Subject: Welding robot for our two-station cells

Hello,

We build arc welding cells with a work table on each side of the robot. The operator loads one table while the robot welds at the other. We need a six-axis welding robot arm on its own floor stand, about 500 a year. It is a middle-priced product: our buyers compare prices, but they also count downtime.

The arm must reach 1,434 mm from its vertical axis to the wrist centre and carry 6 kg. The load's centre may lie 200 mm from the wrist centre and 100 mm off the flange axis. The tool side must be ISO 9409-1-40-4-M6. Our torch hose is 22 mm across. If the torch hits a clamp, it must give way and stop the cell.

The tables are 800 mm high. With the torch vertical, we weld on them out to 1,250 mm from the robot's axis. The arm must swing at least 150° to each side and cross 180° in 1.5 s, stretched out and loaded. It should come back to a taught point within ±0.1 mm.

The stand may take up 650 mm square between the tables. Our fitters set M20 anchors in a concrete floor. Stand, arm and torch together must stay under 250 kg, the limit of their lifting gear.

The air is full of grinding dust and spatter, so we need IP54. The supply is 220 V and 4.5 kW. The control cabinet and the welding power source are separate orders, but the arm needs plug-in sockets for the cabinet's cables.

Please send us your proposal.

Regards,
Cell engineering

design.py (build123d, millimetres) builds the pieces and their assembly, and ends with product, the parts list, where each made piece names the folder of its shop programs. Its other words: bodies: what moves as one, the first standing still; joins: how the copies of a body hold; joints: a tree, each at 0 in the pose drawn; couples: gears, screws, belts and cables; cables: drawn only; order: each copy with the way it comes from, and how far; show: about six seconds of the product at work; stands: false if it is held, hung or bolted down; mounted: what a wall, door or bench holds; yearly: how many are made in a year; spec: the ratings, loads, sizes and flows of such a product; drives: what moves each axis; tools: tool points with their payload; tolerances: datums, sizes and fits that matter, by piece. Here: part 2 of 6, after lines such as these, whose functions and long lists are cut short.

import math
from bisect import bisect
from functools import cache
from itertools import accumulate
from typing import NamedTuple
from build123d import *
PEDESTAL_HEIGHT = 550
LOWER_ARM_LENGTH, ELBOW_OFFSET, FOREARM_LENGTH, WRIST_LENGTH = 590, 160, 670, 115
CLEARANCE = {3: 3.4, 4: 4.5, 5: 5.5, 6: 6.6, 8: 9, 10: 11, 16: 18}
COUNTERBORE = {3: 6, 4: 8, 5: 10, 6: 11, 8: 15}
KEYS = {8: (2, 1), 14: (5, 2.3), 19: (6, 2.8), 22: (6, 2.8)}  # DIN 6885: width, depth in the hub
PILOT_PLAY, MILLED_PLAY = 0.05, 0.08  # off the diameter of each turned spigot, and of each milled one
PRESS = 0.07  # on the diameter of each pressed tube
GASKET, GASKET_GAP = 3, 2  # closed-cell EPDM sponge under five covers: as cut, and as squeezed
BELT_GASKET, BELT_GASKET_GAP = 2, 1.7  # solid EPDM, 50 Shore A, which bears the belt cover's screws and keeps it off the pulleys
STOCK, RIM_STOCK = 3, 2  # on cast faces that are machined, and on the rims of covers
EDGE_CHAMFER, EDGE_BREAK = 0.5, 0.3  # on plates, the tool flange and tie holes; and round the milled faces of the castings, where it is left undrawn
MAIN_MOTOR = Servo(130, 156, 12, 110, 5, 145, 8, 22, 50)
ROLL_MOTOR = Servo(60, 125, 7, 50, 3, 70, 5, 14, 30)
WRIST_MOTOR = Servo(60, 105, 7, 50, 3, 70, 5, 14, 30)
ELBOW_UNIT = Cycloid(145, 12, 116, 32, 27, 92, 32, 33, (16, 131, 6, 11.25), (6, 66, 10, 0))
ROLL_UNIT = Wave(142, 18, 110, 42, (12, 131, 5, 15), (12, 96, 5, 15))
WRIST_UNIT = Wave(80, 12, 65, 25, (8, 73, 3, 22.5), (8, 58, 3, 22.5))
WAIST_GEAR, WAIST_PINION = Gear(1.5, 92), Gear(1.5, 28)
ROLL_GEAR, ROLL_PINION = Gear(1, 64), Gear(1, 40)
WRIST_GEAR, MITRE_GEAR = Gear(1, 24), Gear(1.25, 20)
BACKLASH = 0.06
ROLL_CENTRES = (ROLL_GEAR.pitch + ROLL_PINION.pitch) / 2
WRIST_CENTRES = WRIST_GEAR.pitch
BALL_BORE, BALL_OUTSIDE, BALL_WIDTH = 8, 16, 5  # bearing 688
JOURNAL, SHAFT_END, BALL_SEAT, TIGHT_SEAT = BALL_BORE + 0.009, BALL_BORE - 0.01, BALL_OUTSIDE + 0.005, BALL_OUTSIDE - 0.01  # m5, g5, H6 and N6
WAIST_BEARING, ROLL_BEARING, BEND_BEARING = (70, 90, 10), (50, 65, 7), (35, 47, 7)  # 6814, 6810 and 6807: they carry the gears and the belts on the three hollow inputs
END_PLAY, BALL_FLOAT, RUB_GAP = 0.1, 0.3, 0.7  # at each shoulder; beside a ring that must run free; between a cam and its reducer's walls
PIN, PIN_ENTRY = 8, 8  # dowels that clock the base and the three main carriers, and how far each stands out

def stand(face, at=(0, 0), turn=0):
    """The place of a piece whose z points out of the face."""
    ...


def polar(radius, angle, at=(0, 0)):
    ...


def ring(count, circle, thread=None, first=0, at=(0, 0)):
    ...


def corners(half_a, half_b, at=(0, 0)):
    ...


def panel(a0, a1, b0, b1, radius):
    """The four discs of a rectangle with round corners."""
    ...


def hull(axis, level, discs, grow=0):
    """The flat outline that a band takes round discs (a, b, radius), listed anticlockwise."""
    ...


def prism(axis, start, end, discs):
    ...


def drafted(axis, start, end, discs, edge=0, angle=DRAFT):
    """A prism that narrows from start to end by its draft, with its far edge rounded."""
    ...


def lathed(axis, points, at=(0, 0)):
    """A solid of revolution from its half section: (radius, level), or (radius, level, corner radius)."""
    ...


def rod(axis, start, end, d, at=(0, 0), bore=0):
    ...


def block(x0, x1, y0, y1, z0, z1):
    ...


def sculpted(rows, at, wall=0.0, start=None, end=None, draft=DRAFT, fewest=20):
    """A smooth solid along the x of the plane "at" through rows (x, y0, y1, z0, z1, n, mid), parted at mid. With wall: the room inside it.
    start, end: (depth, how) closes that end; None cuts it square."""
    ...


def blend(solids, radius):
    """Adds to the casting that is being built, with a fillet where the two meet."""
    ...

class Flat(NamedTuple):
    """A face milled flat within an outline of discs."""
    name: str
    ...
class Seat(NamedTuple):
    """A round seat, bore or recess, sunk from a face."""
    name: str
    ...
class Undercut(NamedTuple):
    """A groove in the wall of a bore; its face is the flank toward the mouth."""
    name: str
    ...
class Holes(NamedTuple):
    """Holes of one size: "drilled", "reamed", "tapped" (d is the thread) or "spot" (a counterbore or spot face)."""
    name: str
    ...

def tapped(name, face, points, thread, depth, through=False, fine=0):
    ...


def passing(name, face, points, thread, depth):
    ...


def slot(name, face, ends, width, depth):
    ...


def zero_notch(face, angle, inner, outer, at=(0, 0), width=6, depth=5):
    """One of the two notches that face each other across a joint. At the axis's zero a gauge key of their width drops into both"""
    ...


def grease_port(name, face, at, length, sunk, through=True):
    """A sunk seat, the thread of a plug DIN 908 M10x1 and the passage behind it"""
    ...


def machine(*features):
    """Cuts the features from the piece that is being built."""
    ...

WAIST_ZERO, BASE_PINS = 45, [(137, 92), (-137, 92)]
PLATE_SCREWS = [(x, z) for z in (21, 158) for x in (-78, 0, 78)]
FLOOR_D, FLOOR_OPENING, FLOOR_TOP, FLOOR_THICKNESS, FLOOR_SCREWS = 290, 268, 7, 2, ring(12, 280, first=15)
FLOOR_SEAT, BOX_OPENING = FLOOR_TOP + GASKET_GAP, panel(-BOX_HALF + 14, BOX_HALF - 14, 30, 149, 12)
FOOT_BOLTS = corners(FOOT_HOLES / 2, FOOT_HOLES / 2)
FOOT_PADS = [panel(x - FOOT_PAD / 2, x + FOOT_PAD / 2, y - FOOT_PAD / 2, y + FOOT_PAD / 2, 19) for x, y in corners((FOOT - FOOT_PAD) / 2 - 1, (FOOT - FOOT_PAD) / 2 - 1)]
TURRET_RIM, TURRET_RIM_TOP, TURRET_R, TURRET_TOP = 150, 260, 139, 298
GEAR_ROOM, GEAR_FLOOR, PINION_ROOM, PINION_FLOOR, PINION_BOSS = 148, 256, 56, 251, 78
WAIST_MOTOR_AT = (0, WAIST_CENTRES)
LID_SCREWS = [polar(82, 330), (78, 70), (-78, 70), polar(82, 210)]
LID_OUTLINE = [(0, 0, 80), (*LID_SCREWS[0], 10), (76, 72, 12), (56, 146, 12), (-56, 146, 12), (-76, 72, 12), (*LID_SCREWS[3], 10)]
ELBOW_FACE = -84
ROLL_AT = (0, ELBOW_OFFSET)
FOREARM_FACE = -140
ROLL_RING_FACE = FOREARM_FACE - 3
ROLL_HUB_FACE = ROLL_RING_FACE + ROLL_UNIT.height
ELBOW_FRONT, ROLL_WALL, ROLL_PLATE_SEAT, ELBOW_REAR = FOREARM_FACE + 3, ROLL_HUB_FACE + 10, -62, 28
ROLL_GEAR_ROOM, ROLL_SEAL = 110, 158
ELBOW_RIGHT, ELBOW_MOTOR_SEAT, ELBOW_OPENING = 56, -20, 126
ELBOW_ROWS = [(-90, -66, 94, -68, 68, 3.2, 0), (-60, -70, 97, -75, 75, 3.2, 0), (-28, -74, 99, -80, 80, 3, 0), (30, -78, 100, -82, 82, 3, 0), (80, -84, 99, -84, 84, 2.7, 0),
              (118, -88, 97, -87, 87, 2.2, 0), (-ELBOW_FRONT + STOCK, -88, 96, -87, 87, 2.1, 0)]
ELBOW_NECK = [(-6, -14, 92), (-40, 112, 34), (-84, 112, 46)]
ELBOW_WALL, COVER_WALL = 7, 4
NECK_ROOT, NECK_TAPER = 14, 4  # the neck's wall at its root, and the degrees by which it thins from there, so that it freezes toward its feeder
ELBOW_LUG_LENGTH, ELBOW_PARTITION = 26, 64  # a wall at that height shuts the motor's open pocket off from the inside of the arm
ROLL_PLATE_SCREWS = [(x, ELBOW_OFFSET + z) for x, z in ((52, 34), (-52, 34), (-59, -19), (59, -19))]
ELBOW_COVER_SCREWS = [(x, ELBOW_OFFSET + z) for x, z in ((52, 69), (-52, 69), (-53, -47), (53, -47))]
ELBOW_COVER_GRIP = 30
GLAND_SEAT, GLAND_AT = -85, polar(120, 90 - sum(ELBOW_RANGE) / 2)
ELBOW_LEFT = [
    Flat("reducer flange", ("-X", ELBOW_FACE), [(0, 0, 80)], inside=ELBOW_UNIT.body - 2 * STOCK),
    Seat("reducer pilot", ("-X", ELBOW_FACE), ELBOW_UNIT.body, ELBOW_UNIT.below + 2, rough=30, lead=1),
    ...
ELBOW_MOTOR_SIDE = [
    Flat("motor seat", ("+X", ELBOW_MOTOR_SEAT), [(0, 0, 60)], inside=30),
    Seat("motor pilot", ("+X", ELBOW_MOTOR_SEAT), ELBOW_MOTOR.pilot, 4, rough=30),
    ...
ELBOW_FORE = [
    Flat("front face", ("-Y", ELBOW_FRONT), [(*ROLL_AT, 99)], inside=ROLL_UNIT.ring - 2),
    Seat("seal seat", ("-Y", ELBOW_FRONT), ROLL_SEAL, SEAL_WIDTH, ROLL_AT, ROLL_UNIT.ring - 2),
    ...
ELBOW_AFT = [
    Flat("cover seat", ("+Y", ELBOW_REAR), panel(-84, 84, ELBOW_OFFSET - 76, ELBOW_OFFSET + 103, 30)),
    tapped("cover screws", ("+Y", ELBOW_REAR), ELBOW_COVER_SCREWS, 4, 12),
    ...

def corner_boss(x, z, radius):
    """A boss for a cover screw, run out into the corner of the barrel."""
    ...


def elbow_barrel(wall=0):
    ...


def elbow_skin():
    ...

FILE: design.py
@cache
def elbow_room():
    with BuildPart() as barrel:
        add(elbow_barrel(ELBOW_WALL))
        add(block(-100, 100, ROLL_PLATE_SEAT + STOCK, ELBOW_REAR + STOCK + 2, 0, 300), mode=Mode.INTERSECT)
        add([prism("Y", ELBOW_REAR - 22, ELBOW_REAR + 10, corner_boss(*at, 7.5)) for at in ELBOW_COVER_SCREWS], mode=Mode.SUBTRACT)
    with BuildPart() as room:
        neck = [(y, z, r - NECK_ROOT) for y, z, r in ELBOW_NECK]
        add(drafted("X", ELBOW_MOTOR_SEAT + STOCK, ELBOW_RIGHT - ELBOW_WALL, neck, 10, -NECK_TAPER))
        fillet(room.faces().sort_by(Axis.X)[0].edges(), 2)
        add([rod("Y", -150, ROLL_HUB_FACE + 4, 2 * 84, ROLL_AT), rod("Y", -150, ROLL_PLATE_SEAT + STOCK + 1, ROLL_GEAR_ROOM + 2 * ELBOW_WALL, ROLL_AT)], mode=Mode.SUBTRACT)
        add([block(-100, 100, -4, 60, ELBOW_PARTITION + 1, 200), block(-100, 100, -150, 100, ELBOW_PARTITION, ELBOW_PARTITION + ELBOW_WALL)], mode=Mode.SUBTRACT)
        add(lathed("X", [(0, GLAND_SEAT + 15), (17, GLAND_SEAT + 15), (17, GLAND_SEAT + 24), (13.5, ELBOW_MOTOR_SEAT), (13.5, ELBOW_MOTOR_SEAT + 14), (0, ELBOW_MOTOR_SEAT + 14)], GLAND_AT))  # the harness's way in
        add(barrel.part)
        add(rod("X", ELBOW_RIGHT - 12, ELBOW_RIGHT + 2, ELBOW_OPENING))
        add(lathed("X", [(0, ELBOW_FACE - 5), (ELBOW_UNIT.body / 2 - STOCK, ELBOW_FACE - 5), (ELBOW_UNIT.body / 2 - STOCK, -53, 4), (15, -53), (15, 0), (0, 0)]))
        add(lathed("Y", [(0, ELBOW_FRONT - 5), (ROLL_UNIT.ring / 2 - 1, ELBOW_FRONT - 5), (ROLL_UNIT.ring / 2 - 1, ROLL_HUB_FACE - 6, 4), (27, ROLL_HUB_FACE - 6), (27, ROLL_WALL + STOCK),
                         (ROLL_GEAR_ROOM / 2 - STOCK, ROLL_WALL + STOCK, 4), (ROLL_GEAR_ROOM / 2 - STOCK, ROLL_PLATE_SEAT + 10), (0, ROLL_PLATE_SEAT + 10)], ROLL_AT))
    return room.part


def make_elbow_housing():
    with BuildPart() as housing:
        add(elbow_skin())
        add(elbow_room(), mode=Mode.SUBTRACT)
        machine(*ELBOW_LEFT, *ELBOW_MOTOR_SIDE, *ELBOW_FORE, *ELBOW_AFT)
    return housing.part


ELBOW_COVER_RIM = ELBOW_REAR + GASKET_GAP
ELBOW_COVER_UNDER = [
    Flat("rim", ("-Y", ELBOW_COVER_RIM), panel(-88, 88, ELBOW_OFFSET - 82, ELBOW_OFFSET + 107, 30)),
    passing("screws", ("-Y", ELBOW_COVER_RIM), ELBOW_COVER_SCREWS, 4, ELBOW_COVER_GRIP)]
ELBOW_COVER_ABOVE = [Seat("counterbore", ("+Y", -ELBOW_ROWS[0][0] + 1), 10, -ELBOW_ROWS[0][0] + 1 - ELBOW_REAR - ELBOW_COVER_GRIP, at, lead=0) for at in ELBOW_COVER_SCREWS]


@cache
def elbow_cover_room():
    with BuildPart() as room:
        add(elbow_barrel(COVER_WALL + 1))
        for at in ELBOW_COVER_SCREWS:
            add(drafted("Y", 100, ELBOW_REAR - 10, corner_boss(*at, 11)), mode=Mode.SUBTRACT)
    return room.part


@cache
def elbow_cover_skin():
    with BuildPart() as skin:
        add(elbow_barrel())
        split(bisect_by=Plane((0, ELBOW_COVER_RIM - RIM_STOCK, 0), z_dir=(0, 1, 0)))
    return skin.part


@cache
def make_elbow_cover():
    with BuildPart() as cover:
        add(elbow_cover_skin())
        add(elbow_cover_room(), mode=Mode.SUBTRACT)
        machine(*ELBOW_COVER_UNDER, *ELBOW_COVER_ABOVE)
    return cover.part


# ---------------------------------------------------------------- Forearm and its belt cover, about the roll axis
NOSE_AT, NOSE_FACE, NOSE_R = (-FOREARM_LENGTH, 0), -62, 50
BEND_RING_FACE, BEND_SEAL = -55, (90, 5)
BEND_HUB_FACE = BEND_RING_FACE - WRIST_UNIT.height
NOSE_SCREW_SEAT, NOSE_WALL = BEND_HUB_FACE - 7, BEND_HUB_FACE - 9  # the wall's last part is the shoulder of the input's bearing
COVER_SEAT, COVER_REAR, COVER_CROWN = -104, -248, -125
BEND_WALL, TWIST_WALL, WALL_STEP, MOTOR_WALL_THICKNESS = -76, -87, -350, 12  # the twist motor stands further out, as its belt does
LEAD_CLAMP_AT, LEAD_CLAMP_PAD, LEAD_CLAMP_SEAT = (-235, 0), 44, 55
PULLEY_TEETH, BELT_PITCH, BELT_WIDTH, BEND_BELT, TWIST_BELT = 28, 5, 9, 700, 860  # HTD 5M
BEND_SPAN, TWIST_SPAN = ((belt - PULLEY_TEETH * BELT_PITCH) / 2 for belt in (BEND_BELT, TWIST_BELT))
BEND_MOTOR_AT, TWIST_MOTOR_AT = polar(BEND_SPAN, -2.5, NOSE_AT), polar(TWIST_SPAN, -3.5, NOSE_AT)
MOTOR_SEATS, MOTOR_PLATE_SCREWS = [(BEND_WALL, BEND_MOTOR_AT), (TWIST_WALL, TWIST_MOTOR_AT)], corners(20, 41)
# forward, left, right, below, above, fullness, parting
FOREARM_ROWS = [(-FOREARM_FACE - STOCK, -87, 87, -88, 96, 2.1, 0), (170, -87, 87, -88, 96, 2.1, 0), (205, -95, 78, -94, 91, 2.4, 0), (250, -118, 54, -104, 82, 3.2, 0), (300, -124, 43, -104, 76, 4, 0),
                (360, -124, 42, -97, 72, 4.2, 0), (420, -124, 38, -85, 68, 4.2, 0), (470, -124, -5, -74, 64, 4.2, 0), (520, -124, -53, -64, 60, 4.5, 0), (575, -124, -74, -56, 56, 5, 0),
                (630, -124, -75, -53, 53, 5, 0), (FOREARM_LENGTH + 53, -124, -75, -53, 53, 5, 0)]
FOREARM_PLANE = Plane((0, 0, 0), x_dir=(0, -1, 0), z_dir=(0, 0, 1))
FOREARM_WALL = 6.5
SIDE_SEAT, SIDE_PAD = 46, [(-310, 0, 55), (-370, 0, 55)]
SIDE_OPENING = [(y, z, r - 14) for y, z, r in SIDE_PAD]
SIDE_SCREWS = [polar(48, angle, SIDE_PAD[k]) for k, angles in enumerate(((-90, 0, 90), (90, 180, 270))) for angle in angles]
BELT_COVER_SCREWS = [(-266, 50), (-266, -70), (-440, 46), (-440, -58), (-560, 42), (-560, -43), polar(42, 135, NOSE_AT), polar(42, 225, NOSE_AT)]
BELT_COVER_GRIP = 8
BELT_COVER_OUTLINE = [(COVER_REAR - 10, 85, 10), (-FOREARM_LENGTH, 0, 62), (-330, -60, 52), (COVER_REAR - 10, -100, 10)]
FOREARM_LEFT = [
    Flat("cover seat", ("-X", COVER_SEAT), BELT_COVER_OUTLINE, 21),
    tapped("cover screws", ("-X", COVER_SEAT), BELT_COVER_SCREWS, 4, 10),
    *[Flat("motor plate seat", ("-X", wall), panel(y - 37, y + 37, z - 51, z + 51, 10)) for wall, (y, z) in MOTOR_SEATS],
    *[tapped("motor plate screws", ("-X", wall), [(y + a, z + b) for a, b in MOTOR_PLATE_SCREWS], 4, MOTOR_WALL_THICKNESS + 1, True) for wall, (y, z) in MOTOR_SEATS],
    Flat("face beside the pulley", ("-X", NOSE_WALL), [(*NOSE_AT, 34)], inside=34),
    Holes("screw head seats", ("-X", NOSE_WALL), ring(*WRIST_UNIT.hub_screws, at=NOSE_AT), COUNTERBORE[3], NOSE_SCREW_SEAT - NOSE_WALL, "spot")]
FOREARM_RIGHT = [
    Flat("nose face", ("+X", NOSE_FACE), [(*NOSE_AT, NOSE_R + 3)], inside=78),
    Seat("seal seat", ("+X", NOSE_FACE), *BEND_SEAL, NOSE_AT, 78),
    Seat("reducer room", ("+X", NOSE_FACE - BEND_SEAL[1]), WRIST_UNIT.ring + 4, NOSE_FACE - BEND_SEAL[1] - BEND_HUB_FACE - 3, NOSE_AT, 34, 0),
    Seat("reducer pilot", ("+X", BEND_HUB_FACE + 3), WRIST_UNIT.hub, 3, NOSE_AT, 34),
    Seat("input passage", ("+X", BEND_HUB_FACE), BEND_BEARING[1] - 3, 11, NOSE_AT, 34, 0),
    Seat("bearing seat", ("+X", BEND_HUB_FACE), BEND_BEARING[1] + 0.01, BALL_FLOAT + BEND_BEARING[2] + END_PLAY, NOSE_AT, BEND_BEARING[1] - 3),
    zero_notch(("+X", NOSE_FACE), 90, NOSE_R - 1, NOSE_R + 4, NOSE_AT, 4, 3),
    Seat("lead clamp screw seat", ("+X", LEAD_CLAMP_SEAT + 12), 12, 12, LEAD_CLAMP_AT, lead=0),
    passing("lead clamp screw", ("+X", LEAD_CLAMP_SEAT), [LEAD_CLAMP_AT], 5, LEAD_CLAMP_SEAT - LEAD_CLAMP_PAD),
    passing("reducer hub screws", ("+X", BEND_HUB_FACE), ring(*WRIST_UNIT.hub_screws, at=NOSE_AT), 3, 11),
    Flat("motor cover seat", ("+X", SIDE_SEAT), [(y, z, r + 2) for y, z, r in SIDE_PAD], 12),
    tapped("motor cover screws", ("+X", SIDE_SEAT), SIDE_SCREWS, 4, 8)]
FOREARM_AFT = [
    Flat("rear face", ("+Y", FOREARM_FACE), [(0, 0, 99)], inside=100),
    Seat("reducer pilot", ("+Y", FOREARM_FACE), ROLL_UNIT.ring, FOREARM_FACE - ROLL_RING_FACE, rough=100),
    tapped("reducer ring screws", ("+Y", ROLL_RING_FACE), ring(*ROLL_UNIT.ring_screws), 5, 14),
    zero_notch(("+Y", FOREARM_FACE), 90, 88, 102)]


@cache
def forearm_body(wall=0):
    return sculpted(FOREARM_ROWS, FOREARM_PLANE, wall, end=(53, "y"), draft=1.5)


@cache
def forearm_skin():
    with BuildPart() as skin:
        add(forearm_body())
        add(rod("X", -100, NOSE_FACE + STOCK, 2 * NOSE_R, NOSE_AT))
        blend(prism("X", 0, SIDE_SEAT + STOCK, SIDE_PAD), 3)
        add(prism("X", COVER_SEAT - STOCK, -140, [(y - STOCK, z, r) for y, z, r in BELT_COVER_OUTLINE]), mode=Mode.SUBTRACT)
    return skin.part


@cache
def forearm_room():
    with BuildPart() as room:
        add(forearm_body(FOREARM_WALL))
        add(block(-140, 140, FOREARM_FACE - 24, 0, -140, 140), mode=Mode.SUBTRACT)  # rear flange
        add(block(-140, COVER_SEAT + 9, COVER_REAR - 12, COVER_REAR + 14, -140, 140), mode=Mode.SUBTRACT)  # rear sill of the belt opening
        add(block(BEND_WALL - STOCK, BEND_WALL + MOTOR_WALL_THICKNESS, -432, WALL_STEP + 4, -140, 140), mode=Mode.SUBTRACT)
        add(block(TWIST_WALL - STOCK, TWIST_WALL + MOTOR_WALL_THICKNESS, WALL_STEP - 2, -255, -140, 140), mode=Mode.SUBTRACT)
        add(rod("X", LEAD_CLAMP_PAD, 80, 22, LEAD_CLAMP_AT), mode=Mode.SUBTRACT)
        add([rod("X", NOSE_WALL - 1, -60, 2 * NOSE_R + 8, NOSE_AT), rod("X", NOSE_WALL - STOCK, NOSE_WALL, WRIST_UNIT.hub, NOSE_AT)], mode=Mode.SUBTRACT)
        add(prism("X", SIDE_SEAT - 13, 70, [(y + back, z, r - 1) for (y, z, r), back in zip(SIDE_PAD, (12, 0))]), mode=Mode.SUBTRACT)  # the motor cover's seat, run on under the rising wall
        for y, z in BELT_COVER_SCREWS:  # screw bosses, run out into the wall
            out = (z / 3.5 if y < -FOREARM_LENGTH else 0) * (1 if z < 0 else -1)
            add(prism("X", -140, COVER_SEAT + 16, [(y, z, 6), (y + out, z + math.copysign(abs(out) or 24, z), 8)]), mode=Mode.SUBTRACT)
        add([prism("X", TWIST_WALL - 6, BEND_WALL + 16, panel(y - 34, y + 34, z - 32, z + 32, 6)) for _, (y, z) in MOTOR_SEATS])
        add(prism("X", 20, SIDE_SEAT + 5, SIDE_OPENING))
        add(rod("Y", FOREARM_FACE + 5, FOREARM_FACE - 30, 100))
        add(lathed("X", [(0, NOSE_FACE + 5), (39, NOSE_FACE + 5), (39, BEND_HUB_FACE + 6, 3), (17, BEND_HUB_FACE + 6), (17, NOSE_WALL - 8), (0, NOSE_WALL - 8)], NOSE_AT))
    return room.part


def make_forearm():
    with BuildPart() as forearm:
        add(forearm_skin())
        add(forearm_room(), mode=Mode.SUBTRACT)
        machine(*FOREARM_LEFT, *FOREARM_RIGHT, *FOREARM_AFT)
    return forearm.part


BELT_COVER_RIM = COVER_SEAT - BELT_GASKET_GAP
BELT_COVER_UNDER = [
    Flat("rim", ("+X", BELT_COVER_RIM), [(y, z, r + 10) for y, z, r in BELT_COVER_OUTLINE]),
    passing("screws", ("+X", BELT_COVER_RIM), BELT_COVER_SCREWS, 4, 20)]
BELT_COVER_ABOVE = [Holes("counterbores", ("-X", COVER_CROWN), BELT_COVER_SCREWS, COUNTERBORE[4], COVER_SEAT - BELT_COVER_GRIP - COVER_CROWN, "spot")]


@cache
def belt_cover_room():
    with BuildPart() as room:
        add(forearm_body(COVER_WALL))
        add(drafted("X", COVER_SEAT + 4, -140, [(y - 1 - COVER_WALL, z, r) for y, z, r in BELT_COVER_OUTLINE]), mode=Mode.INTERSECT)
        for y, z in BELT_COVER_SCREWS:
            out = (z / 3.5 if y < -FOREARM_LENGTH else 0) * (1 if z < 0 else -1)
            add(drafted("X", -140, COVER_SEAT + 6, [(y, z, 8), (y + out, z + math.copysign(abs(out) or 24, z), 10)]), mode=Mode.SUBTRACT)
    return room.part


@cache
def belt_cover_skin():
    with BuildPart() as skin:
        add(forearm_body())
        add(drafted("X", BELT_COVER_RIM + RIM_STOCK, -140, [(y - 0.5, z, r) for y, z, r in BELT_COVER_OUTLINE]), mode=Mode.INTERSECT)
    return skin.part


@cache
def make_belt_cover():
    with BuildPart() as cover:
        add(belt_cover_skin())
        add(belt_cover_room(), mode=Mode.SUBTRACT)
        machine(*BELT_COVER_UNDER, *BELT_COVER_ABOVE)
    return cover.part


# ---------------------------------------------------------------- Wrist housing, about the wrist centre
WRIST_FACE, WRIST_DISC, WRIST_R = NOSE_FACE + 2, -33, 47
WRIST_TOP, WRIST_BOTTOM, WRIST_FRONT = -5, -108, -41
TWIST_RING_FACE = -72
TWIST_HUB_FACE = TWIST_RING_FACE - WRIST_UNIT.height
MITRE_AT = (0, -WRIST_CENTRES)
WRIST_GEAR_FLOOR, CARTRIDGE_D, CARTRIDGE_LENGTH, MITRE_PASSAGE, MITRE_ROOM = -45, 28.5, 21, 27.2, 36  # the passage clears the mitre gear's tips, 26.8 across
WRIST_CAP_SCREWS, WRIST_PLUG_AT = ring(3, 48), (0, -30)
CAP_CORD, CAP_GLAND, BRIDGE_HALF, CARTRIDGE_SCREW_AT = 2, 1.5, 34, (-29, -WRIST_CENTRES)
BEND_CORD, BEND_GROOVE = 1.5, Undercut("O-ring groove", ("-X", WRIST_FACE + 1.5), WRIST_UNIT.ring + 2.3, 2)  # round the bend reducer's ring: it shuts the spur gears' room
# Grease goes in at the rear, crosses the spur gears, and runs beside the cartridge to the front plug and the mitre gears
SPUR_PLUG_SEAT, SPUR_PLUG_AT, GREASE_WAY = 46, (-47, 0), [(-12, -25), (-20, -28)]
WRIST_SIDE = [
    Flat("reducer face", ("-X", WRIST_FACE), [(0, 0, 54)], 6),
    Seat("reducer pilot", ("-X", WRIST_FACE), WRIST_UNIT.ring, BEND_RING_FACE - WRIST_FACE),
    BEND_GROOVE,
    Seat("gear room", ("-X", BEND_RING_FACE), 29, WRIST_GEAR_FLOOR - BEND_RING_FACE, lead=0),
    Seat("cartridge seat", ("-X", BEND_RING_FACE), CARTRIDGE_D, WRIST_GEAR_FLOOR + CARTRIDGE_LENGTH - BEND_RING_FACE, MITRE_AT, lead=0.3),
    Seat("mitre gear passage", ("-X", WRIST_GEAR_FLOOR + CARTRIDGE_LENGTH), MITRE_PASSAGE, 14, MITRE_AT, lead=0),
    slot("grease way", ("-X", BEND_RING_FACE), GREASE_WAY, 7, 6),
    Holes("grease passage", ("-X", BEND_RING_FACE), GREASE_WAY[1:], 6, 52),
    zero_notch(("-X", WRIST_FACE), 180, NOSE_R - 2, NOSE_R + 4, width=4, depth=3),
    Seat("bearing seat", ("-X", WRIST_GEAR_FLOOR), BALL_SEAT, BALL_WIDTH + BALL_FLOAT, lead=0.3),
    Seat("inner ring relief", ("-X", WRIST_GEAR_FLOOR + BALL_WIDTH + BALL_FLOAT), 13, 1.5, lead=0),
    tapped("reducer ring screws", ("-X", BEND_RING_FACE), ring(*WRIST_UNIT.ring_screws), 3, 9)]
WRIST_UNDER = [
    Flat("lower face", ("-Z", WRIST_BOTTOM), [(0, 0, WRIST_R + 2)], 6, 74),
    Seat("seal seat and reducer room", ("-Z", WRIST_BOTTOM), WRIST_UNIT.ring + 4, TWIST_RING_FACE - 6 - WRIST_BOTTOM, rough=74),
    Seat("reducer pilot", ("-Z", TWIST_RING_FACE - 6), WRIST_UNIT.ring, 6, rough=30),
    Seat("mitre room", ("-Z", TWIST_RING_FACE), MITRE_ROOM, WRIST_TOP + 4 - TWIST_RING_FACE, rough=30, lead=0),
    zero_notch(("-Z", WRIST_BOTTOM), 90, WRIST_R - 1, WRIST_R + 4, width=4, depth=2),
    tapped("reducer ring screws", ("-Z", TWIST_RING_FACE), ring(*WRIST_UNIT.ring_screws), 3, 9)]
WRIST_ABOVE = [
    Flat("cap seat", ("+Z", WRIST_TOP), [(0, 0, 30)], 5, 30),
    Seat("O-ring recess", ("+Z", WRIST_TOP), MITRE_ROOM + 2 * CAP_CORD, CAP_GLAND, rough=30, lead=0),
    tapped("cap screws", ("+Z", WRIST_TOP), WRIST_CAP_SCREWS, 3, 7)]
WRIST_FORE = [
    Flat("plug seat", ("-Y", WRIST_FRONT), [(*WRIST_PLUG_AT, 14)]),
    tapped("grease plug", ("-Y", WRIST_FRONT), [WRIST_PLUG_AT], 10, 27, True, 1)]
WRIST_AFT = [
    tapped("cartridge set screw", ("+Y", BRIDGE_HALF), [CARTRIDGE_SCREW_AT], 5, BRIDGE_HALF - CARTRIDGE_D / 2 + 1, True),
    *grease_port("wrist grease inlet", ("+Y", SPUR_PLUG_SEAT), SPUR_PLUG_AT, 33, 6, through=False)]


@cache
def wrist_skin():
    with BuildPart() as skin:
        add(lathed("Z", [(0, WRIST_TOP + 3), (29, WRIST_TOP + 2), (36, -42, 20), (WRIST_R, -58, 8), (WRIST_R, WRIST_BOTTOM - 2), (0, WRIST_BOTTOM - 4)]))
        ridged = [drafted("Y", 0, side * (NOSE_R + 1), panel(WRIST_FACE - 4, WRIST_DISC + 10, -60, 60, 2)) for side in (1, -1)]
        add(lathed("X", [(0, WRIST_FACE - 5), (NOSE_R, WRIST_FACE - 5), (NOSE_R, WRIST_DISC - 1, 5), (0, WRIST_DISC + 3)]) & (ridged[0] + ridged[1]))
        add([drafted("Y", 0, BRIDGE_HALF * side, panel(WRIST_FACE + 2, -10, -76, WRIST_TOP - 1, 8), 6) for side in (1, -1)])  # bridge
        blend([drafted("Y", 0, 29 * side, panel(-72, -20, -103, -56, 9), 6) for side in (1, -1)], 2)  # side case
        add([drafted("Y", 0, 41 * side, panel(12, 39, -74, -38, 6), 3) for side in (1, -1)])  # raised pad, and the round boss under it
        add(drafted("Y", 0, -45, [(27, -88, 14)], 3))
        blend(drafted("Y", -20, WRIST_FRONT - 2, [(*WRIST_PLUG_AT, 13)], angle=5), 2)
    return skin.part


@cache
def wrist_room():
    return lathed("Z", [(0, WRIST_BOTTOM - 6), (37, WRIST_BOTTOM - 6), (37, TWIST_RING_FACE - STOCK, 3), (15, TWIST_RING_FACE - STOCK), (15, WRIST_TOP + 5), (0, WRIST_TOP + 5)])


def make_wrist_housing():
    with BuildPart() as housing:
        add(wrist_skin())
        add(wrist_room(), mode=Mode.SUBTRACT)
        machine(*WRIST_SIDE, *WRIST_UNDER, *WRIST_ABOVE, *WRIST_FORE, *WRIST_AFT)
    return housing.part

# ---------------------------------------------------------------- Pedestal
TOP_SIZE, TOP_THICKNESS, TOP_SEAT = 470, 20, 19  # the seats of the robot's four pads are faced down to that after welding
LEG, LEG_SPAN, RAIL_WIDTH, RAIL_HEIGHT, TUBE_WALL, TUBE_CORNER, VENT = 70, 354, 60, 80, 4, 6, 6
SHOE, SHOE_THICKNESS, SHOE_SHIFT, ANCHOR_HOLE, ANCHOR_AT = 150, 12, 28, 22, (44, 44)
LEG_LENGTH, RAIL_LENGTH = PEDESTAL_HEIGHT - TOP_SEAT - SHOE_THICKNESS, LEG_SPAN - LEG
RAIL_LEVELS = (170, PEDESTAL_HEIGHT - TOP_SEAT - RAIL_HEIGHT / 2)
TOP_OUTLINE = panel(-TOP_SIZE / 2, TOP_SIZE / 2, -TOP_SIZE / 2, TOP_SIZE / 2, 5)
SHOE_OUTLINE = panel(-SHOE / 2, SHOE / 2, -SHOE / 2, SHOE / 2, 8)
TOP_ABOVE = [
    *[Flat("foot seat", ("+Z", TOP_SEAT), [(a, b, r + 2) for a, b, r in pad]) for pad in FOOT_PADS],
    Holes("dowels", ("+Z", TOP_SEAT), BASE_PINS, PIN - 0.02, 20 - PIN_ENTRY, "reamed")]
TOP_BOLTS = tapped("robot bolts", ("+Z", TOP_SEAT), FOOT_BOLTS, 16, TOP_SEAT, True)
TOP_DRAINS = passing("drain holes", ("+Z", TOP_THICKNESS), corners(55, 55), 6, TOP_THICKNESS)  # under the base
LEG_VENT = Holes("vent", ("+X", LEG / 2), [(0, 60)], VENT, TUBE_WALL, through=True)
RAIL_VENT = Holes("vent", ("-Z", -RAIL_HEIGHT / 2), [(0, 0)], VENT, TUBE_WALL, through=True)


def make_pedestal_top():
    with BuildPart() as top:
        extrude(hull("Z", 0, TOP_OUTLINE), TOP_THICKNESS, (0, 0, 1))
        chamfer(top.edges().filter_by(Plane.XY), EDGE_CHAMFER)
        machine(*TOP_ABOVE, TOP_BOLTS, TOP_DRAINS)
    return top.part


def make_pedestal_foot():
    with BuildPart() as foot:
        extrude(hull("Z", 0, SHOE_OUTLINE), SHOE_THICKNESS, (0, 0, 1))
        with Locations(ANCHOR_AT):
            Hole(ANCHOR_HOLE / 2)
    return foot.part


def make_pedestal_leg():
    with BuildPart() as leg:
        with BuildSketch():
            RectangleRounded(LEG, LEG, TUBE_CORNER)
            RectangleRounded(LEG - 2 * TUBE_WALL, LEG - 2 * TUBE_WALL, TUBE_CORNER - TUBE_WALL, mode=Mode.SUBTRACT)
        extrude(amount=LEG_LENGTH)
        machine(LEG_VENT)
    return leg.part


def make_pedestal_rail():
    with BuildPart() as rail:
        with BuildSketch(Plane.YZ):
            RectangleRounded(RAIL_WIDTH, RAIL_HEIGHT, TUBE_CORNER)
            RectangleRounded(RAIL_WIDTH - 2 * TUBE_WALL, RAIL_HEIGHT - 2 * TUBE_WALL, TUBE_CORNER - TUBE_WALL, mode=Mode.SUBTRACT)
        extrude(amount=RAIL_LENGTH / 2, both=True)
        machine(RAIL_VENT)
    return rail.part


# ---------------------------------------------------------------- Base floor, connector plate, battery hatch and board, all
PLATE_THICKNESS, HATCH_THICKNESS, STANDOFF, STANDOFF_D = 5, 2, 8, 4.2
PLATE_OUTLINE = panel(-95, 95, 13, 166, 8)
SOCKETS, SOCKET_FLANGE = [(-42, 62), (-42, 116)], 5
SOCKET_HOLES, SOCKET_WINDOW = corners(41.5, 16), (30, 17.5)  # heavy-duty bulkhead housing, size 10B
HATCH_AT, HATCH_WINDOW, HATCH_HOLES = (48, 90), (27.5, 46), [(x, z) for x in (33, -33) for z in (51, 0, -51)]
HATCH_OUTLINE = panel(-39, 39, -57, 57, 6)
BOARD_SIZE, BOARD_THICKNESS, BOARD_AT, BOARD_HOLES, BOARD_HOLE = (50, 50), 1.6, (0, -18), corners(21, 21), 3.2
BATTERY_AT, BATTERY_HOLES = (0, 27), [(-15, 0), (15, 0)]
HARNESS_CLAMP_AT = (-80, 0)


def around(points, *centres):
    return [(x + a, y + b) for x, y in centres for a, b in points]


def window(half, at, radius=3):
    return panel(at[0] - half[0], at[0] + half[0], at[1] - half[1], at[1] + half[1], radius)


PLATE_WINDOWS = [window(HATCH_WINDOW, HATCH_AT), *(window(SOCKET_WINDOW, at) for at in SOCKETS)]
PLATE_PASSING = passing("plate screws", ("+Y", PLATE_THICKNESS), PLATE_SCREWS, 5, PLATE_THICKNESS)
PLATE_TAPPED = tapped("socket and hatch screws", ("+Y", PLATE_THICKNESS), around(SOCKET_HOLES, *SOCKETS) + around(HATCH_HOLES, HATCH_AT), 4, PLATE_THICKNESS, True)
PLATE_EARTH = tapped("earth stud", ("+Y", PLATE_THICKNESS), [(-42, 89)], 5, PLATE_THICKNESS, True)
HATCH_PASSING = [passing("hatch screws", ("+Y", HATCH_THICKNESS), HATCH_HOLES, 4, HATCH_THICKNESS),
                 passing("battery screws", ("+Y", HATCH_THICKNESS), around(BATTERY_HOLES, BATTERY_AT), 3, HATCH_THICKNESS)]
HATCH_REAMED = Holes("standoffs", ("+Y", HATCH_THICKNESS), around(BOARD_HOLES, BOARD_AT), STANDOFF_D, HATCH_THICKNESS, "reamed", True)


def make_base_floor():
    with BuildPart() as floor:
        with BuildSketch():
            Circle(FLOOR_D / 2)
            with Locations(FLOOR_SCREWS):
                Circle(CLEARANCE[4] / 2, mode=Mode.SUBTRACT)
            with Locations(HARNESS_CLAMP_AT):
                Circle(CLEARANCE[5] / 2, mode=Mode.SUBTRACT)
        extrude(amount=FLOOR_THICKNESS)
    return floor.part


def make_connector_plate():
    with BuildPart() as plate:
        extrude(hull("Y", 0, PLATE_OUTLINE), PLATE_THICKNESS, (0, 1, 0))
        for opening in PLATE_WINDOWS:
            extrude(hull("Y", 0, opening), PLATE_THICKNESS, (0, 1, 0), mode=Mode.SUBTRACT)
        machine(PLATE_PASSING, PLATE_TAPPED, PLATE_EARTH)
    return plate.part


def make_battery_hatch():
    with BuildPart() as hatch:
        extrude(hull("Y", 0, HATCH_OUTLINE), HATCH_THICKNESS, (0, 1, 0))
        machine(*HATCH_PASSING, HATCH_REAMED)
    return hatch.part


def make_battery_board():
    with BuildPart() as board:
        with BuildSketch():
            Rectangle(*BOARD_SIZE)
            with Locations(BOARD_HOLES):
                Circle(BOARD_HOLE / 2, mode=Mode.SUBTRACT)
        extrude(amount=BOARD_THICKNESS)
    return board.part


# ---------------------------------------------------------------- Gaskets of the six covers, all
def frame_gasket(outline, opening, screw_holes, thread):
    with BuildPart() as gasket:
        with BuildSketch():
            add(hull("Z", 0, outline))
            add(hull("Z", 0, opening), mode=Mode.SUBTRACT)
            with Locations(screw_holes):
                Circle(CLEARANCE[thread] / 2, mode=Mode.SUBTRACT)
        extrude(amount=GASKET, dir=(0, 0, 1))
    return gasket.part


def rim_gasket(cover, face, thickness):
    """It has the outline of a cast cover's rim, with its bosses and holes."""
    rim = (stand(face).inverse() * cover).faces().filter_by(Axis.Z).sort_by(Axis.Z)[-1]
    with BuildPart() as gasket:
        extrude(rim, thickness, (0, 0, 1))
    return gasket.part


def make_floor_gasket():
    return frame_gasket([(0, 0, FLOOR_D / 2 + 0.5)], [(0, 0, FLOOR_OPENING / 2)], FLOOR_SCREWS, 4)


def make_plate_gasket():
    return frame_gasket(PLATE_OUTLINE, BOX_OPENING, PLATE_SCREWS, 5)


def make_hatch_gasket():
    return frame_gasket(HATCH_OUTLINE, window(HATCH_WINDOW, (0, 0)), HATCH_HOLES, 4)


def make_motor_cover_gasket():
    return frame_gasket(SIDE_PAD, SIDE_OPENING, SIDE_SCREWS, 4)


def make_belt_cover_gasket():
    return rim_gasket(make_belt_cover(), ("+X", BELT_COVER_RIM), BELT_GASKET)


def make_elbow_cover_gasket():
    return rim_gasket(make_elbow_cover(), ("-Y", ELBOW_COVER_RIM), GASKET)


# ---------------------------------------------------------------- Gears, shafts and pulleys, all
def flank(gear, teeth, radius):
    """Half the angle, in degrees, that an involute tooth takes up at that radius."""
    pitch, involute = gear.module * teeth / 2, lambda angle: math.tan(angle) - angle
    base = pitch * math.cos(math.radians(20))
    return math.degrees((math.pi * gear.module / 2 - BACKLASH) / 2 / pitch + involute(math.radians(20)) - involute(math.acos(min(base / radius, 1))))


def teeth_outline(gear, z):
    tip, root = gear.tip / 2, gear.pitch / 2 - 1.25 * gear.module
    start = max(root, gear.pitch / 2 * math.cos(math.radians(20)))
    radii, edges = [start, (start + tip) / 2, tip], []
    for k in range(gear.teeth):
        middle, half = 360 * k / gear.teeth, [flank(gear, gear.teeth, r) for r in radii]
        at = lambda r, angle: Vector(*polar(r, middle + angle), z)
        for side in (-1, 1):
            edges.append(Edge.make_three_point_arc(*(at(r, side * h) for r, h in zip(radii, half))))
            if start > root:
                edges.append(Edge.make_line(at(root, side * half[0]), at(start, side * half[0])))
        edges.append(Edge.make_three_point_arc(at(tip, -half[2]), at(tip, 0), at(tip, half[2])))
        edges.append(Edge.make_three_point_arc(at(root, half[0]), at(root, 180 / gear.teeth), at(root, 360 / gear.teeth - half[0])))
    return Face(Wire(edges))


def cut_teeth(gear, start, end):
    blank = Face(Wire.make_circle(gear.tip / 2 + 1, Plane.XY.offset(start)), [teeth_outline(gear, start).outer_wire()])
    extrude(blank, end - start, (0, 0, 1), mode=Mode.SUBTRACT)


def keyway(shaft, start, end):
    width, depth = KEYS[shaft]
    return block(0, shaft / 2 + depth, -width / 2, width / 2, start, end)


def key_seat(z):
    return Flat("key seat", ("+X", KEY_FLOOR), [(0, z + end * (SMALL_KEY / 2 - 1), KEYS[BALL_BORE][0] / 2) for end in (-1, 1)], 2)


def set_screw_hole(outside, bore, z, thread=4):
    return tapped("set screw", ("+X", outside / 2), [(0, z)], thread, (outside - bore) / 2 + 1, True)


class Turned(NamedTuple):
    """A round piece about z: its outside and its inside as (diameter, z), both from the lower end up."""
    outside: list
    inside: list = []

    def half_section(self):
        inside = self.inside or [(0, self.outside[0][1]), (0, self.outside[-1][1])]
        return Face(Wire.make_polygon([(d / 2, 0, z) for d, z in self.outside + inside[::-1]]))


def steps(*lands, start=0.0, lead=0.5, bore=False):
    """A stepped outline from (diameter, end) for each land, with a lead-in chamfer at both ends."""
    points, z, lead_d = [], start, 2 * lead * (1 if bore else -1)
    for d, end in lands:
        points += [(d, z), (d, end)]
        z = end
    (d0, z0), (d1, z1) = points[0], points[-1]
    return [(d0 + lead_d, z0), (d0, z0 + lead), *points[1:-1], (d1, z1 - lead), (d1 + lead_d, z1)] if lead else points


SLEEVE_D, SLEEVE_BORE, SLEEVE_TOP, SLEEVE_SCREWS = WAIST_BEARING[0], 48, 270, (6, 60, 5, 0)
WAIST_GEAR_WIDTH, WAIST_GEAR_WEB, GEAR_PILOT, WAIST_SEAL = 16, 12, 2, (52, 4)
WAIST_GEAR_BLANK = Turned(steps((WAIST_GEAR.tip, WAIST_GEAR_WIDTH), lead=0),
                          steps((SLEEVE_D, GEAR_PILOT), (SLEEVE_BORE, WAIST_GEAR_WEB - WAIST_SEAL[1]), (WAIST_SEAL[0], WAIST_GEAR_WEB), bore=True) + [(110, WAIST_GEAR_WEB), (110, WAIST_GEAR_WIDTH)])
WAIST_GEAR_HOLES = passing("sleeve screws", ("+Z", WAIST_GEAR_WEB), ring(*SLEEVE_SCREWS), 5, WAIST_GEAR_WEB - GEAR_PILOT)
WAIST_PINION_WIDTH, WAIST_PINION_LENGTH = 20, 46
WAIST_PINION_BLANK = Turned([(WAIST_PINION.tip, 0), (WAIST_PINION.tip, WAIST_PINION_WIDTH), (35, WAIST_PINION_WIDTH), (35, WAIST_PINION_LENGTH)],
                            steps((MAIN_MOTOR.shaft, WAIST_PINION_LENGTH), bore=True))
ROLL_SHAFT_D, ROLL_SHAFT_BORE, ROLL_SHAFT_END, ROLL_SHAFT_SCREWS, ROLL_GEAR_WIDTH = ROLL_BEARING[0], 36, -82, (6, 43, 3, 0), 12
ROLL_TUBE_SEAL = (30, 37, 4)  # in the gear, on the cable tube: it keeps the grease out of the forearm
ROLL_GEAR_BLANK = Turned(steps((ROLL_GEAR.tip, ROLL_GEAR_WIDTH), lead=0),
                         steps((ROLL_SHAFT_D, GEAR_PILOT), (ROLL_TUBE_SEAL[1] - 3, ROLL_GEAR_WIDTH - ROLL_TUBE_SEAL[2]), (ROLL_TUBE_SEAL[1], ROLL_GEAR_WIDTH), lead=0.3, bore=True))
ROLL_GEAR_HOLES = passing("shaft screws", ("+Z", ROLL_GEAR_WIDTH), ring(*ROLL_SHAFT_SCREWS), 3, ROLL_GEAR_WIDTH - GEAR_PILOT)
SMALL_HUB, ROLL_PINION_LENGTH, ROLL_PINION_SCREW = 30, 27, 21
ROLL_PINION_BLANK = Turned([(ROLL_PINION.tip, 0), (ROLL_PINION.tip, ROLL_GEAR_WIDTH), (SMALL_HUB, ROLL_GEAR_WIDTH), (SMALL_HUB, ROLL_PINION_LENGTH)],
                           steps((ROLL_MOTOR.shaft, ROLL_PINION_LENGTH), bore=True))
ROLL_PINION_HOLE = set_screw_hole(SMALL_HUB, ROLL_MOTOR.shaft, ROLL_PINION_SCREW)


def make_waist_gear():
    with BuildPart() as gear:
        revolve(WAIST_GEAR_BLANK.half_section())
        machine(WAIST_GEAR_HOLES)
        cut_teeth(WAIST_GEAR, 0, WAIST_GEAR_WIDTH)
    return gear.part


def make_waist_pinion():
    with BuildPart() as pinion:
        revolve(WAIST_PINION_BLANK.half_section())
        add(keyway(MAIN_MOTOR.shaft, 0, WAIST_PINION_LENGTH), mode=Mode.SUBTRACT)
        cut_teeth(WAIST_PINION, 0, WAIST_PINION_WIDTH)
    return pinion.part


def make_roll_gear():
    with BuildPart() as gear:
        revolve(ROLL_GEAR_BLANK.half_section())
        machine(ROLL_GEAR_HOLES)
        cut_teeth(ROLL_GEAR, 0, ROLL_GEAR_WIDTH)
    return gear.part


def make_roll_pinion():
    with BuildPart() as pinion:
        revolve(ROLL_PINION_BLANK.half_section())
        add(keyway(ROLL_MOTOR.shaft, 0, ROLL_PINION_LENGTH), mode=Mode.SUBTRACT)
        machine(ROLL_PINION_HOLE)
        cut_teeth(ROLL_PINION, 0, ROLL_GEAR_WIDTH)
    return pinion.part


# Both wrist shafts count from the floor of the gear room, outward.
WRIST_TEETH, COLLAR_D, MITRE_SCREW, SHIM = (1, 9), 10, 19, 1
SMALL_KEY, KEY_FLOOR, SMALL_KEY_TOP = 10, 2.8, 4.8  # DIN 6885 A 2x2x10: its length, and its floor and top from the axis
BEND_BELT_AT, TWIST_BELT_AT = -92, -106  # inner edges
PULLEY_WIDTH, PULLEY_FLANGE, PULLEY_FLANGE_D, PULLEY_HUB = 10.5, 1.5, 48, 10
GROOVE_DEPTH, GROOVE_R, GROOVE_FLARE, GROOVE_TIP = 2.2, 1.6, 6, 0.48  # HTD 5M groove: round root, flared flanks and rounded tips
PULLEY_D = round(PULLEY_TEETH * BELT_PITCH / math.pi - 1.14, 2)
PULLEY_LENGTH = PULLEY_WIDTH + PULLEY_FLANGE
BEND_PULLEY_AT, TWIST_PULLEY_AT = BEND_BELT_AT + 1, TWIST_BELT_AT + 1
TWIST_SHOULDER = WRIST_GEAR_FLOOR - BEND_PULLEY_AT + GEAR_PILOT
TWIST_PULLEY_FLOOR = 7.5  # under the end washer, which clamps pulley, shim and bearing against the shaft's shoulder
TWIST_END = WRIST_GEAR_FLOOR - TWIST_PULLEY_AT + TWIST_PULLEY_FLOOR - 0.3
TWIST_SHAFT_BLANK = Turned(steps((JOURNAL, 0), (COLLAR_D, WRIST_TEETH[0]), (WRIST_GEAR.tip, WRIST_TEETH[1]), (COLLAR_D, TWIST_SHOULDER), (SHAFT_END, TWIST_END), start=-BALL_WIDTH, lead=0.4))
MITRE_SHAFT_BLANK = Turned(steps((SHAFT_END, -CARTRIDGE_LENGTH), (JOURNAL, 0), (COLLAR_D, WRIST_TEETH[0]), (WRIST_GEAR.tip, WRIST_TEETH[1]), start=-35, lead=0.4)[:-2] + [(WRIST_GEAR.tip, WRIST_TEETH[1])])
TWIST_KEY, MITRE_KEY = TWIST_END - 7, -28
TWIST_KEY_SEAT, MITRE_KEY_SEAT = key_seat(TWIST_KEY), key_seat(MITRE_KEY)
TWIST_END_THREAD = tapped("end screw", ("+Z", TWIST_END), [(0, 0)], 3, 7.5)
# The cartridge stops on a shoulder; a cone-point screw on the edge of its groove wedges it there. Shims behind the mitre gears set their backlash.
CARTRIDGE_GROOVE = (25.5, 3.4, 7.4)  # diameter, from, to
CARTRIDGE = Turned(steps((CARTRIDGE_D - PILOT_PLAY, CARTRIDGE_LENGTH), lead=0.2),
                   steps((BALL_SEAT, BALL_WIDTH), (14, CARTRIDGE_LENGTH - BALL_WIDTH), (BALL_SEAT, CARTRIDGE_LENGTH), lead=0.3, bore=True))
BEND_SHAFT_D, BEND_SHAFT_BORE, BEND_SHAFT_SCREWS = BEND_BEARING[0], 12, (4, 26, 3, 45)
DRIVEN_PULLEY = [(PULLEY_D, 0), (PULLEY_D, PULLEY_WIDTH), (PULLEY_FLANGE_D, PULLEY_WIDTH), (PULLEY_FLANGE_D, PULLEY_LENGTH)]
# The twist shaft's locating bearing is shut in between the bend pulley's lip and the wave generator.
BEND_PULLEY = Turned(DRIVEN_PULLEY, [(BEND_SHAFT_D + 0.6, 0), (BEND_SHAFT_D, 0.3), (BEND_SHAFT_D, GEAR_PILOT),
                                     *steps((TIGHT_SEAT, GEAR_PILOT + BALL_WIDTH + 0.1), (14, PULLEY_LENGTH), start=GEAR_PILOT, lead=0.3, bore=True)])
BEND_PULLEY_HOLES = [Holes("counterbores", ("+Z", PULLEY_LENGTH), ring(*BEND_SHAFT_SCREWS), COUNTERBORE[3], 4, "spot"),
                     passing("shaft screws", ("+Z", PULLEY_LENGTH), ring(*BEND_SHAFT_SCREWS), 3, PULLEY_LENGTH - GEAR_PILOT)]
TWIST_PULLEY_NOSE = BEND_PULLEY_AT - GEAR_PILOT - BALL_WIDTH - SHIM - TWIST_PULLEY_AT
TWIST_PULLEY = Turned([(13, -TWIST_PULLEY_NOSE), (13, 0), *DRIVEN_PULLEY], steps((BALL_BORE, TWIST_PULLEY_FLOOR), (12, PULLEY_LENGTH), start=-TWIST_PULLEY_NOSE, lead=0.3, bore=True))


def make_twist_shaft():
    with BuildPart() as shaft:
        revolve(TWIST_SHAFT_BLANK.half_section())
        machine(TWIST_KEY_SEAT, TWIST_END_THREAD)
        cut_teeth(WRIST_GEAR, *WRIST_TEETH)
    return shaft.part


def make_mitre_shaft():
    with BuildPart() as shaft:
        revolve(MITRE_SHAFT_BLANK.half_section())
        machine(MITRE_KEY_SEAT)
        cut_teeth(WRIST_GEAR, *WRIST_TEETH)
    return shaft.part


def make_mitre_cartridge():
    with BuildPart() as cartridge:
        revolve(CARTRIDGE.half_section())
        add(rod("Z", *CARTRIDGE_GROOVE[1:], CARTRIDGE_D, bore=CARTRIDGE_GROOVE[0]), mode=Mode.SUBTRACT)
    return cartridge.part


def groove_flank(inset=0):
    """Half of the groove that lies along +x, that far inside its wall: on the rim, at both ends of the straight flank, and at the root."""
    root, out = Vector(PULLEY_D / 2 - GROOVE_DEPTH + GROOVE_R, 0), Vector(*polar(1, GROOVE_FLARE))
    across = Vector(-out.Y, out.X)
    beside_root = root + across * (GROOVE_R + GROOVE_TIP)
    tip = beside_root + out * (math.sqrt((PULLEY_D / 2 - GROOVE_TIP) ** 2 - beside_root.dot(across) ** 2) - beside_root.dot(out))
    return [tip + tip.normalized() * (GROOVE_TIP + inset), tip - across * (GROOVE_TIP + inset), root + across * (GROOVE_R - inset), root - Vector(GROOVE_R - inset, 0)]


def cut_grooves():
    rim, shoulder, foot, root = groove_flank()
    with BuildSketch() as groove:
        with BuildLine():
            RadiusArc(root, foot, GROOVE_R)
            Line(foot, shoulder)
            RadiusArc(shoulder, rim, -GROOVE_TIP)
            Polyline(rim, rim + Vector(1, 0), (rim.X + 1, 0))
            mirror(about=Plane.XZ)
        make_face()
    with BuildSketch() as grooves:
        with PolarLocations(0, PULLEY_TEETH):
            add(groove.sketch)
    extrude(grooves.sketch, PULLEY_WIDTH, (0, 0, 1), mode=Mode.SUBTRACT)


def make_bend_pulley():
    with BuildPart() as pulley:
        revolve(BEND_PULLEY.half_section())
        cut_grooves()
        machine(*BEND_PULLEY_HOLES)
    return pulley.part


def make_twist_pulley():
    with BuildPart() as pulley:
        revolve(TWIST_PULLEY.half_section())
        cut_grooves()
        add(keyway(BALL_BORE, -TWIST_PULLEY_NOSE, PULLEY_LENGTH), mode=Mode.SUBTRACT)
    return pulley.part


# ---------------------------------------------------------------- Lid, motor plates, cable tubes and small covers, all
LID_THICKNESS, SPIGOT, LID_SCREW_SINK = 20, 3, 8
LID_TOP = TURRET_TOP + LID_THICKNESS
WAIST_TUBE_D, WAIST_TUBE_BORE, WAIST_TUBE_LENGTH = 46, 40, 180
LID_PLUG_AT, BRACKET_SCREWS, LID_MOTOR_SCREWS = (44, -42), [(-71, -25), (-71, 9)], ring(4, MAIN_MOTOR.circle, first=45, at=WAIST_MOTOR_AT)
LID_ABOVE = [
    Seat("motor pilot", ("+Z", LID_THICKNESS), MAIN_MOTOR.pilot, MAIN_MOTOR.pilot_height + 1, WAIST_MOTOR_AT),
    Seat("pinion passage", ("+Z", LID_THICKNESS - MAIN_MOTOR.pilot_height - 1), PINION_ROOM, LID_THICKNESS + SPIGOT - MAIN_MOTOR.pilot_height, WAIST_MOTOR_AT, lead=0),
    Seat("tube seat", ("+Z", LID_THICKNESS), WAIST_TUBE_D, LID_THICKNESS + SPIGOT + 1),
    Holes("counterbores", ("+Z", LID_THICKNESS), LID_SCREWS, COUNTERBORE[6], LID_SCREW_SINK, "spot"),
    passing("lid screws", ("+Z", LID_THICKNESS), LID_SCREWS, 6, LID_THICKNESS),
    tapped("outer motor screws", ("+Z", LID_THICKNESS), LID_MOTOR_SCREWS[:2], 8, LID_THICKNESS, True),
    tapped("motor screws over the grease", ("+Z", LID_THICKNESS), LID_MOTOR_SCREWS[2:], 8, 15),
    tapped("bracket screws", ("+Z", LID_THICKNESS), BRACKET_SCREWS, 6, 12),
    tapped("waist grease outlet", ("+Z", LID_THICKNESS), [LID_PLUG_AT], 10, LID_THICKNESS + SPIGOT, True, 1)]
SEAL_LEAD = (3.4, 5)  # off the diameter, and length: the 19 degree cone over which a tube enters its lip seals, DIN 3760


def cable_tube(seat, bore, length, pressed, collar):
    outside = steps((seat - 1, -pressed), (seat + PRESS, 0), (collar, 3), start=-length)
    return Turned([(seat - 1 - SEAL_LEAD[0], -length), (seat - 1, SEAL_LEAD[1] - length), *outside[2:]], [(bore, -length), *steps((bore, 3), lead=1, bore=True)[2:]])


WAIST_TUBE = cable_tube(WAIST_TUBE_D, WAIST_TUBE_BORE, WAIST_TUBE_LENGTH, LID_THICKNESS + SPIGOT, 49)
ROLL_PLATE_THICKNESS, ROLL_TUBE_D, ROLL_TUBE_BORE, ROLL_TUBE_LENGTH = 10, ROLL_TUBE_SEAL[0] + 1, 25, 108
JUNCTION_AT, JUNCTION_HOLES = (0, -38), [(-34, 0), (34, 0)]
ROLL_PLATE_HOLES = around(ROLL_PLATE_SCREWS, (0, -ELBOW_OFFSET))
ROLL_MOTOR_HOLES = ring(4, ROLL_MOTOR.circle, first=45, at=(0, ROLL_CENTRES))
ROLL_PLATE_OUTLINE = [(0, 0, 60), *((*at, 6) for at in (ROLL_PLATE_HOLES[3], ROLL_PLATE_HOLES[0], *ROLL_MOTOR_HOLES[:2], *ROLL_PLATE_HOLES[1:3]))]
ROLL_PLATE_ABOVE = [
    Seat("motor pilot", ("+Y", ROLL_PLATE_THICKNESS), ROLL_MOTOR.pilot, ROLL_PLATE_THICKNESS + SPIGOT + 1, (0, ROLL_CENTRES)),
    Seat("tube seat", ("+Y", ROLL_PLATE_THICKNESS), ROLL_TUBE_D, ROLL_PLATE_THICKNESS + SPIGOT + 1),
    passing("plate screws", ("+Y", ROLL_PLATE_THICKNESS), ROLL_PLATE_HOLES, 4, ROLL_PLATE_THICKNESS),
    tapped("motor screws", ("+Y", ROLL_PLATE_THICKNESS), ROLL_MOTOR_HOLES, 5, ROLL_PLATE_THICKNESS + SPIGOT, True),
    tapped("junction block screws", ("+Y", ROLL_PLATE_THICKNESS), around(JUNCTION_HOLES, JUNCTION_AT), 4, 8)]
ROLL_TUBE = cable_tube(ROLL_TUBE_D, ROLL_TUBE_BORE, ROLL_TUBE_LENGTH, ROLL_PLATE_THICKNESS + SPIGOT, 34)
MOTOR_PLATE_THICKNESS, MOTOR_PLATE_OUTLINE, BELT_TAKE_UP = 5, panel(-32, 32, -49, 49, 8), 2
MOTOR_PLATE_OPENINGS = [[(0, 0, WRIST_MOTOR.pilot / 2 + 0.15)], *([(x + BELT_TAKE_UP, y, CLEARANCE[4] / 2), (x - BELT_TAKE_UP, y, CLEARANCE[4] / 2)] for x, y in MOTOR_PLATE_SCREWS)]
MOTOR_PLATE_TAPPED = tapped("motor screws", ("+Z", MOTOR_PLATE_THICKNESS), ring(4, WRIST_MOTOR.circle, first=45), 5, MOTOR_PLATE_THICKNESS, True)
COVER_SHEET, BLIND_PLUG_AT, BLIND_PLUG_D = 3, (-370, 14), 32
MOTOR_COVER_OPENINGS = [[(*BLIND_PLUG_AT, BLIND_PLUG_D / 2)], *([(*at, CLEARANCE[4] / 2)] for at in SIDE_SCREWS)]
WRIST_CAP_D = 56
BRACKET_THICKNESS, BRACKET_RADIUS, BRACKET_FOOT, BRACKET_BACK, BRACKET_SPAN, BRACKET_HEIGHT = 3, 3, -81, -51, (-36, 20), 68  # it stands near the tube, so that the conduit has room to curve
BRACKET_HOLE_AT, FITTING_THREAD, FITTING_HOLE = (-8, 40), 32, 32.5
BRACKET_FACE = BRACKET_BACK - BRACKET_THICKNESS


def make_gear_lid():
    with BuildPart() as lid:
        extrude(hull("Z", 0, LID_OUTLINE), LID_THICKNESS, (0, 0, 1))
        chamfer(lid.edges().filter_by(Plane.XY), EDGE_CHAMFER)
        add(rod("Z", -SPIGOT, 0, GEAR_ROOM - MILLED_PLAY))
        chamfer(lid.edges().sort_by(Axis.Z)[0], EDGE_CHAMFER)
        machine(*LID_ABOVE)
    return lid.part


def make_waist_cable_tube():
    with BuildPart() as tube:
        revolve(WAIST_TUBE.half_section())
    return tube.part


def make_roll_motor_plate():
    with BuildPart() as plate:
        extrude(hull("Y", 0, ROLL_PLATE_OUTLINE), ROLL_PLATE_THICKNESS, (0, 1, 0))
        add(rod("Y", -SPIGOT, 0, ROLL_GEAR_ROOM - MILLED_PLAY))
        machine(*ROLL_PLATE_ABOVE)
    return plate.part


def make_roll_cable_tube():
    with BuildPart() as tube:
        revolve(ROLL_TUBE.half_section())
    return tube.part


def make_wrist_motor_plate():
    with BuildPart() as plate:
        extrude(hull("Z", 0, MOTOR_PLATE_OUTLINE), MOTOR_PLATE_THICKNESS, (0, 0, 1))
        for opening in MOTOR_PLATE_OPENINGS:
            extrude(hull("Z", 0, opening), MOTOR_PLATE_THICKNESS, (0, 0, 1), mode=Mode.SUBTRACT)
        machine(MOTOR_PLATE_TAPPED)
    return plate.part


def make_motor_cover():
    with BuildPart() as cover:
        extrude(hull("X", 0, SIDE_PAD), COVER_SHEET, (1, 0, 0))
        for opening in MOTOR_COVER_OPENINGS:
            extrude(hull("X", 0, opening), COVER_SHEET, (1, 0, 0), mode=Mode.SUBTRACT)
    return cover.part


def make_wrist_cap():
    with BuildPart() as cap:
        with BuildSketch():
            Circle(WRIST_CAP_D / 2)
            with Locations(WRIST_CAP_SCREWS):
                Circle(CLEARANCE[3] / 2, mode=Mode.SUBTRACT)
        extrude(amount=COVER_SHEET)
    return cap.part


def make_harness_bracket():
    with BuildPart() as bracket:
        with BuildSketch(Plane.XZ.offset(-BRACKET_SPAN[1])) as profile:
            Polygon((BRACKET_FOOT, 0), (BRACKET_BACK, 0), (BRACKET_BACK, BRACKET_HEIGHT), (BRACKET_FACE, BRACKET_HEIGHT), (BRACKET_FACE, BRACKET_THICKNESS), (BRACKET_FOOT, BRACKET_THICKNESS), align=None)
            fillet(profile.vertices().sort_by_distance((BRACKET_FACE, BRACKET_THICKNESS))[0], BRACKET_RADIUS)
            fillet(profile.vertices().sort_by_distance((BRACKET_BACK, 0))[0], BRACKET_RADIUS + BRACKET_THICKNESS)
        extrude(amount=BRACKET_SPAN[1] - BRACKET_SPAN[0], dir=(0, -1, 0))
        machine(passing("lid screws", ("+Z", BRACKET_THICKNESS), BRACKET_SCREWS, 6, BRACKET_THICKNESS),
                Holes("conduit fitting", ("-X", BRACKET_FACE), [BRACKET_HOLE_AT], FITTING_HOLE, BRACKET_THICKNESS, through=True))
    return bracket.part


# ---------------------------------------------------------------- Tool flange and torch mount; z points away from the wrist
FLANGE_D, FLANGE_BOSS, FLANGE_PILOT, FLANGE_CIRCLE, DOWEL = 72, 50, 25, 40, 6  # ISO 9409-1-40-4-M6
FLANGE_DISC, FLANGE_HEIGHT, FLANGE_SINK = TWIST_HUB_FACE - WRIST_BOTTOM, TWIST_HUB_FACE + WRIST_LENGTH, 4
FLANGE_BOLTS, DOWEL_AT = ring(4, FLANGE_CIRCLE, first=45), (FLANGE_CIRCLE / 2, 0)
FLANGE_BLANK = Turned(steps((FLANGE_D, FLANGE_DISC), start=-GEAR_PILOT, lead=EDGE_CHAMFER) + steps((FLANGE_D, FLANGE_DISC), (FLANGE_BOSS - 0.02, FLANGE_HEIGHT), lead=EDGE_CHAMFER)[3:])
FLANGE_RECESS = Seat("reducer pilot", ("-Z", -GEAR_PILOT), WRIST_UNIT.hub, GEAR_PILOT)
FLANGE_SEAT = Seat("tool pilot", ("+Z", FLANGE_HEIGHT), FLANGE_PILOT, 6)
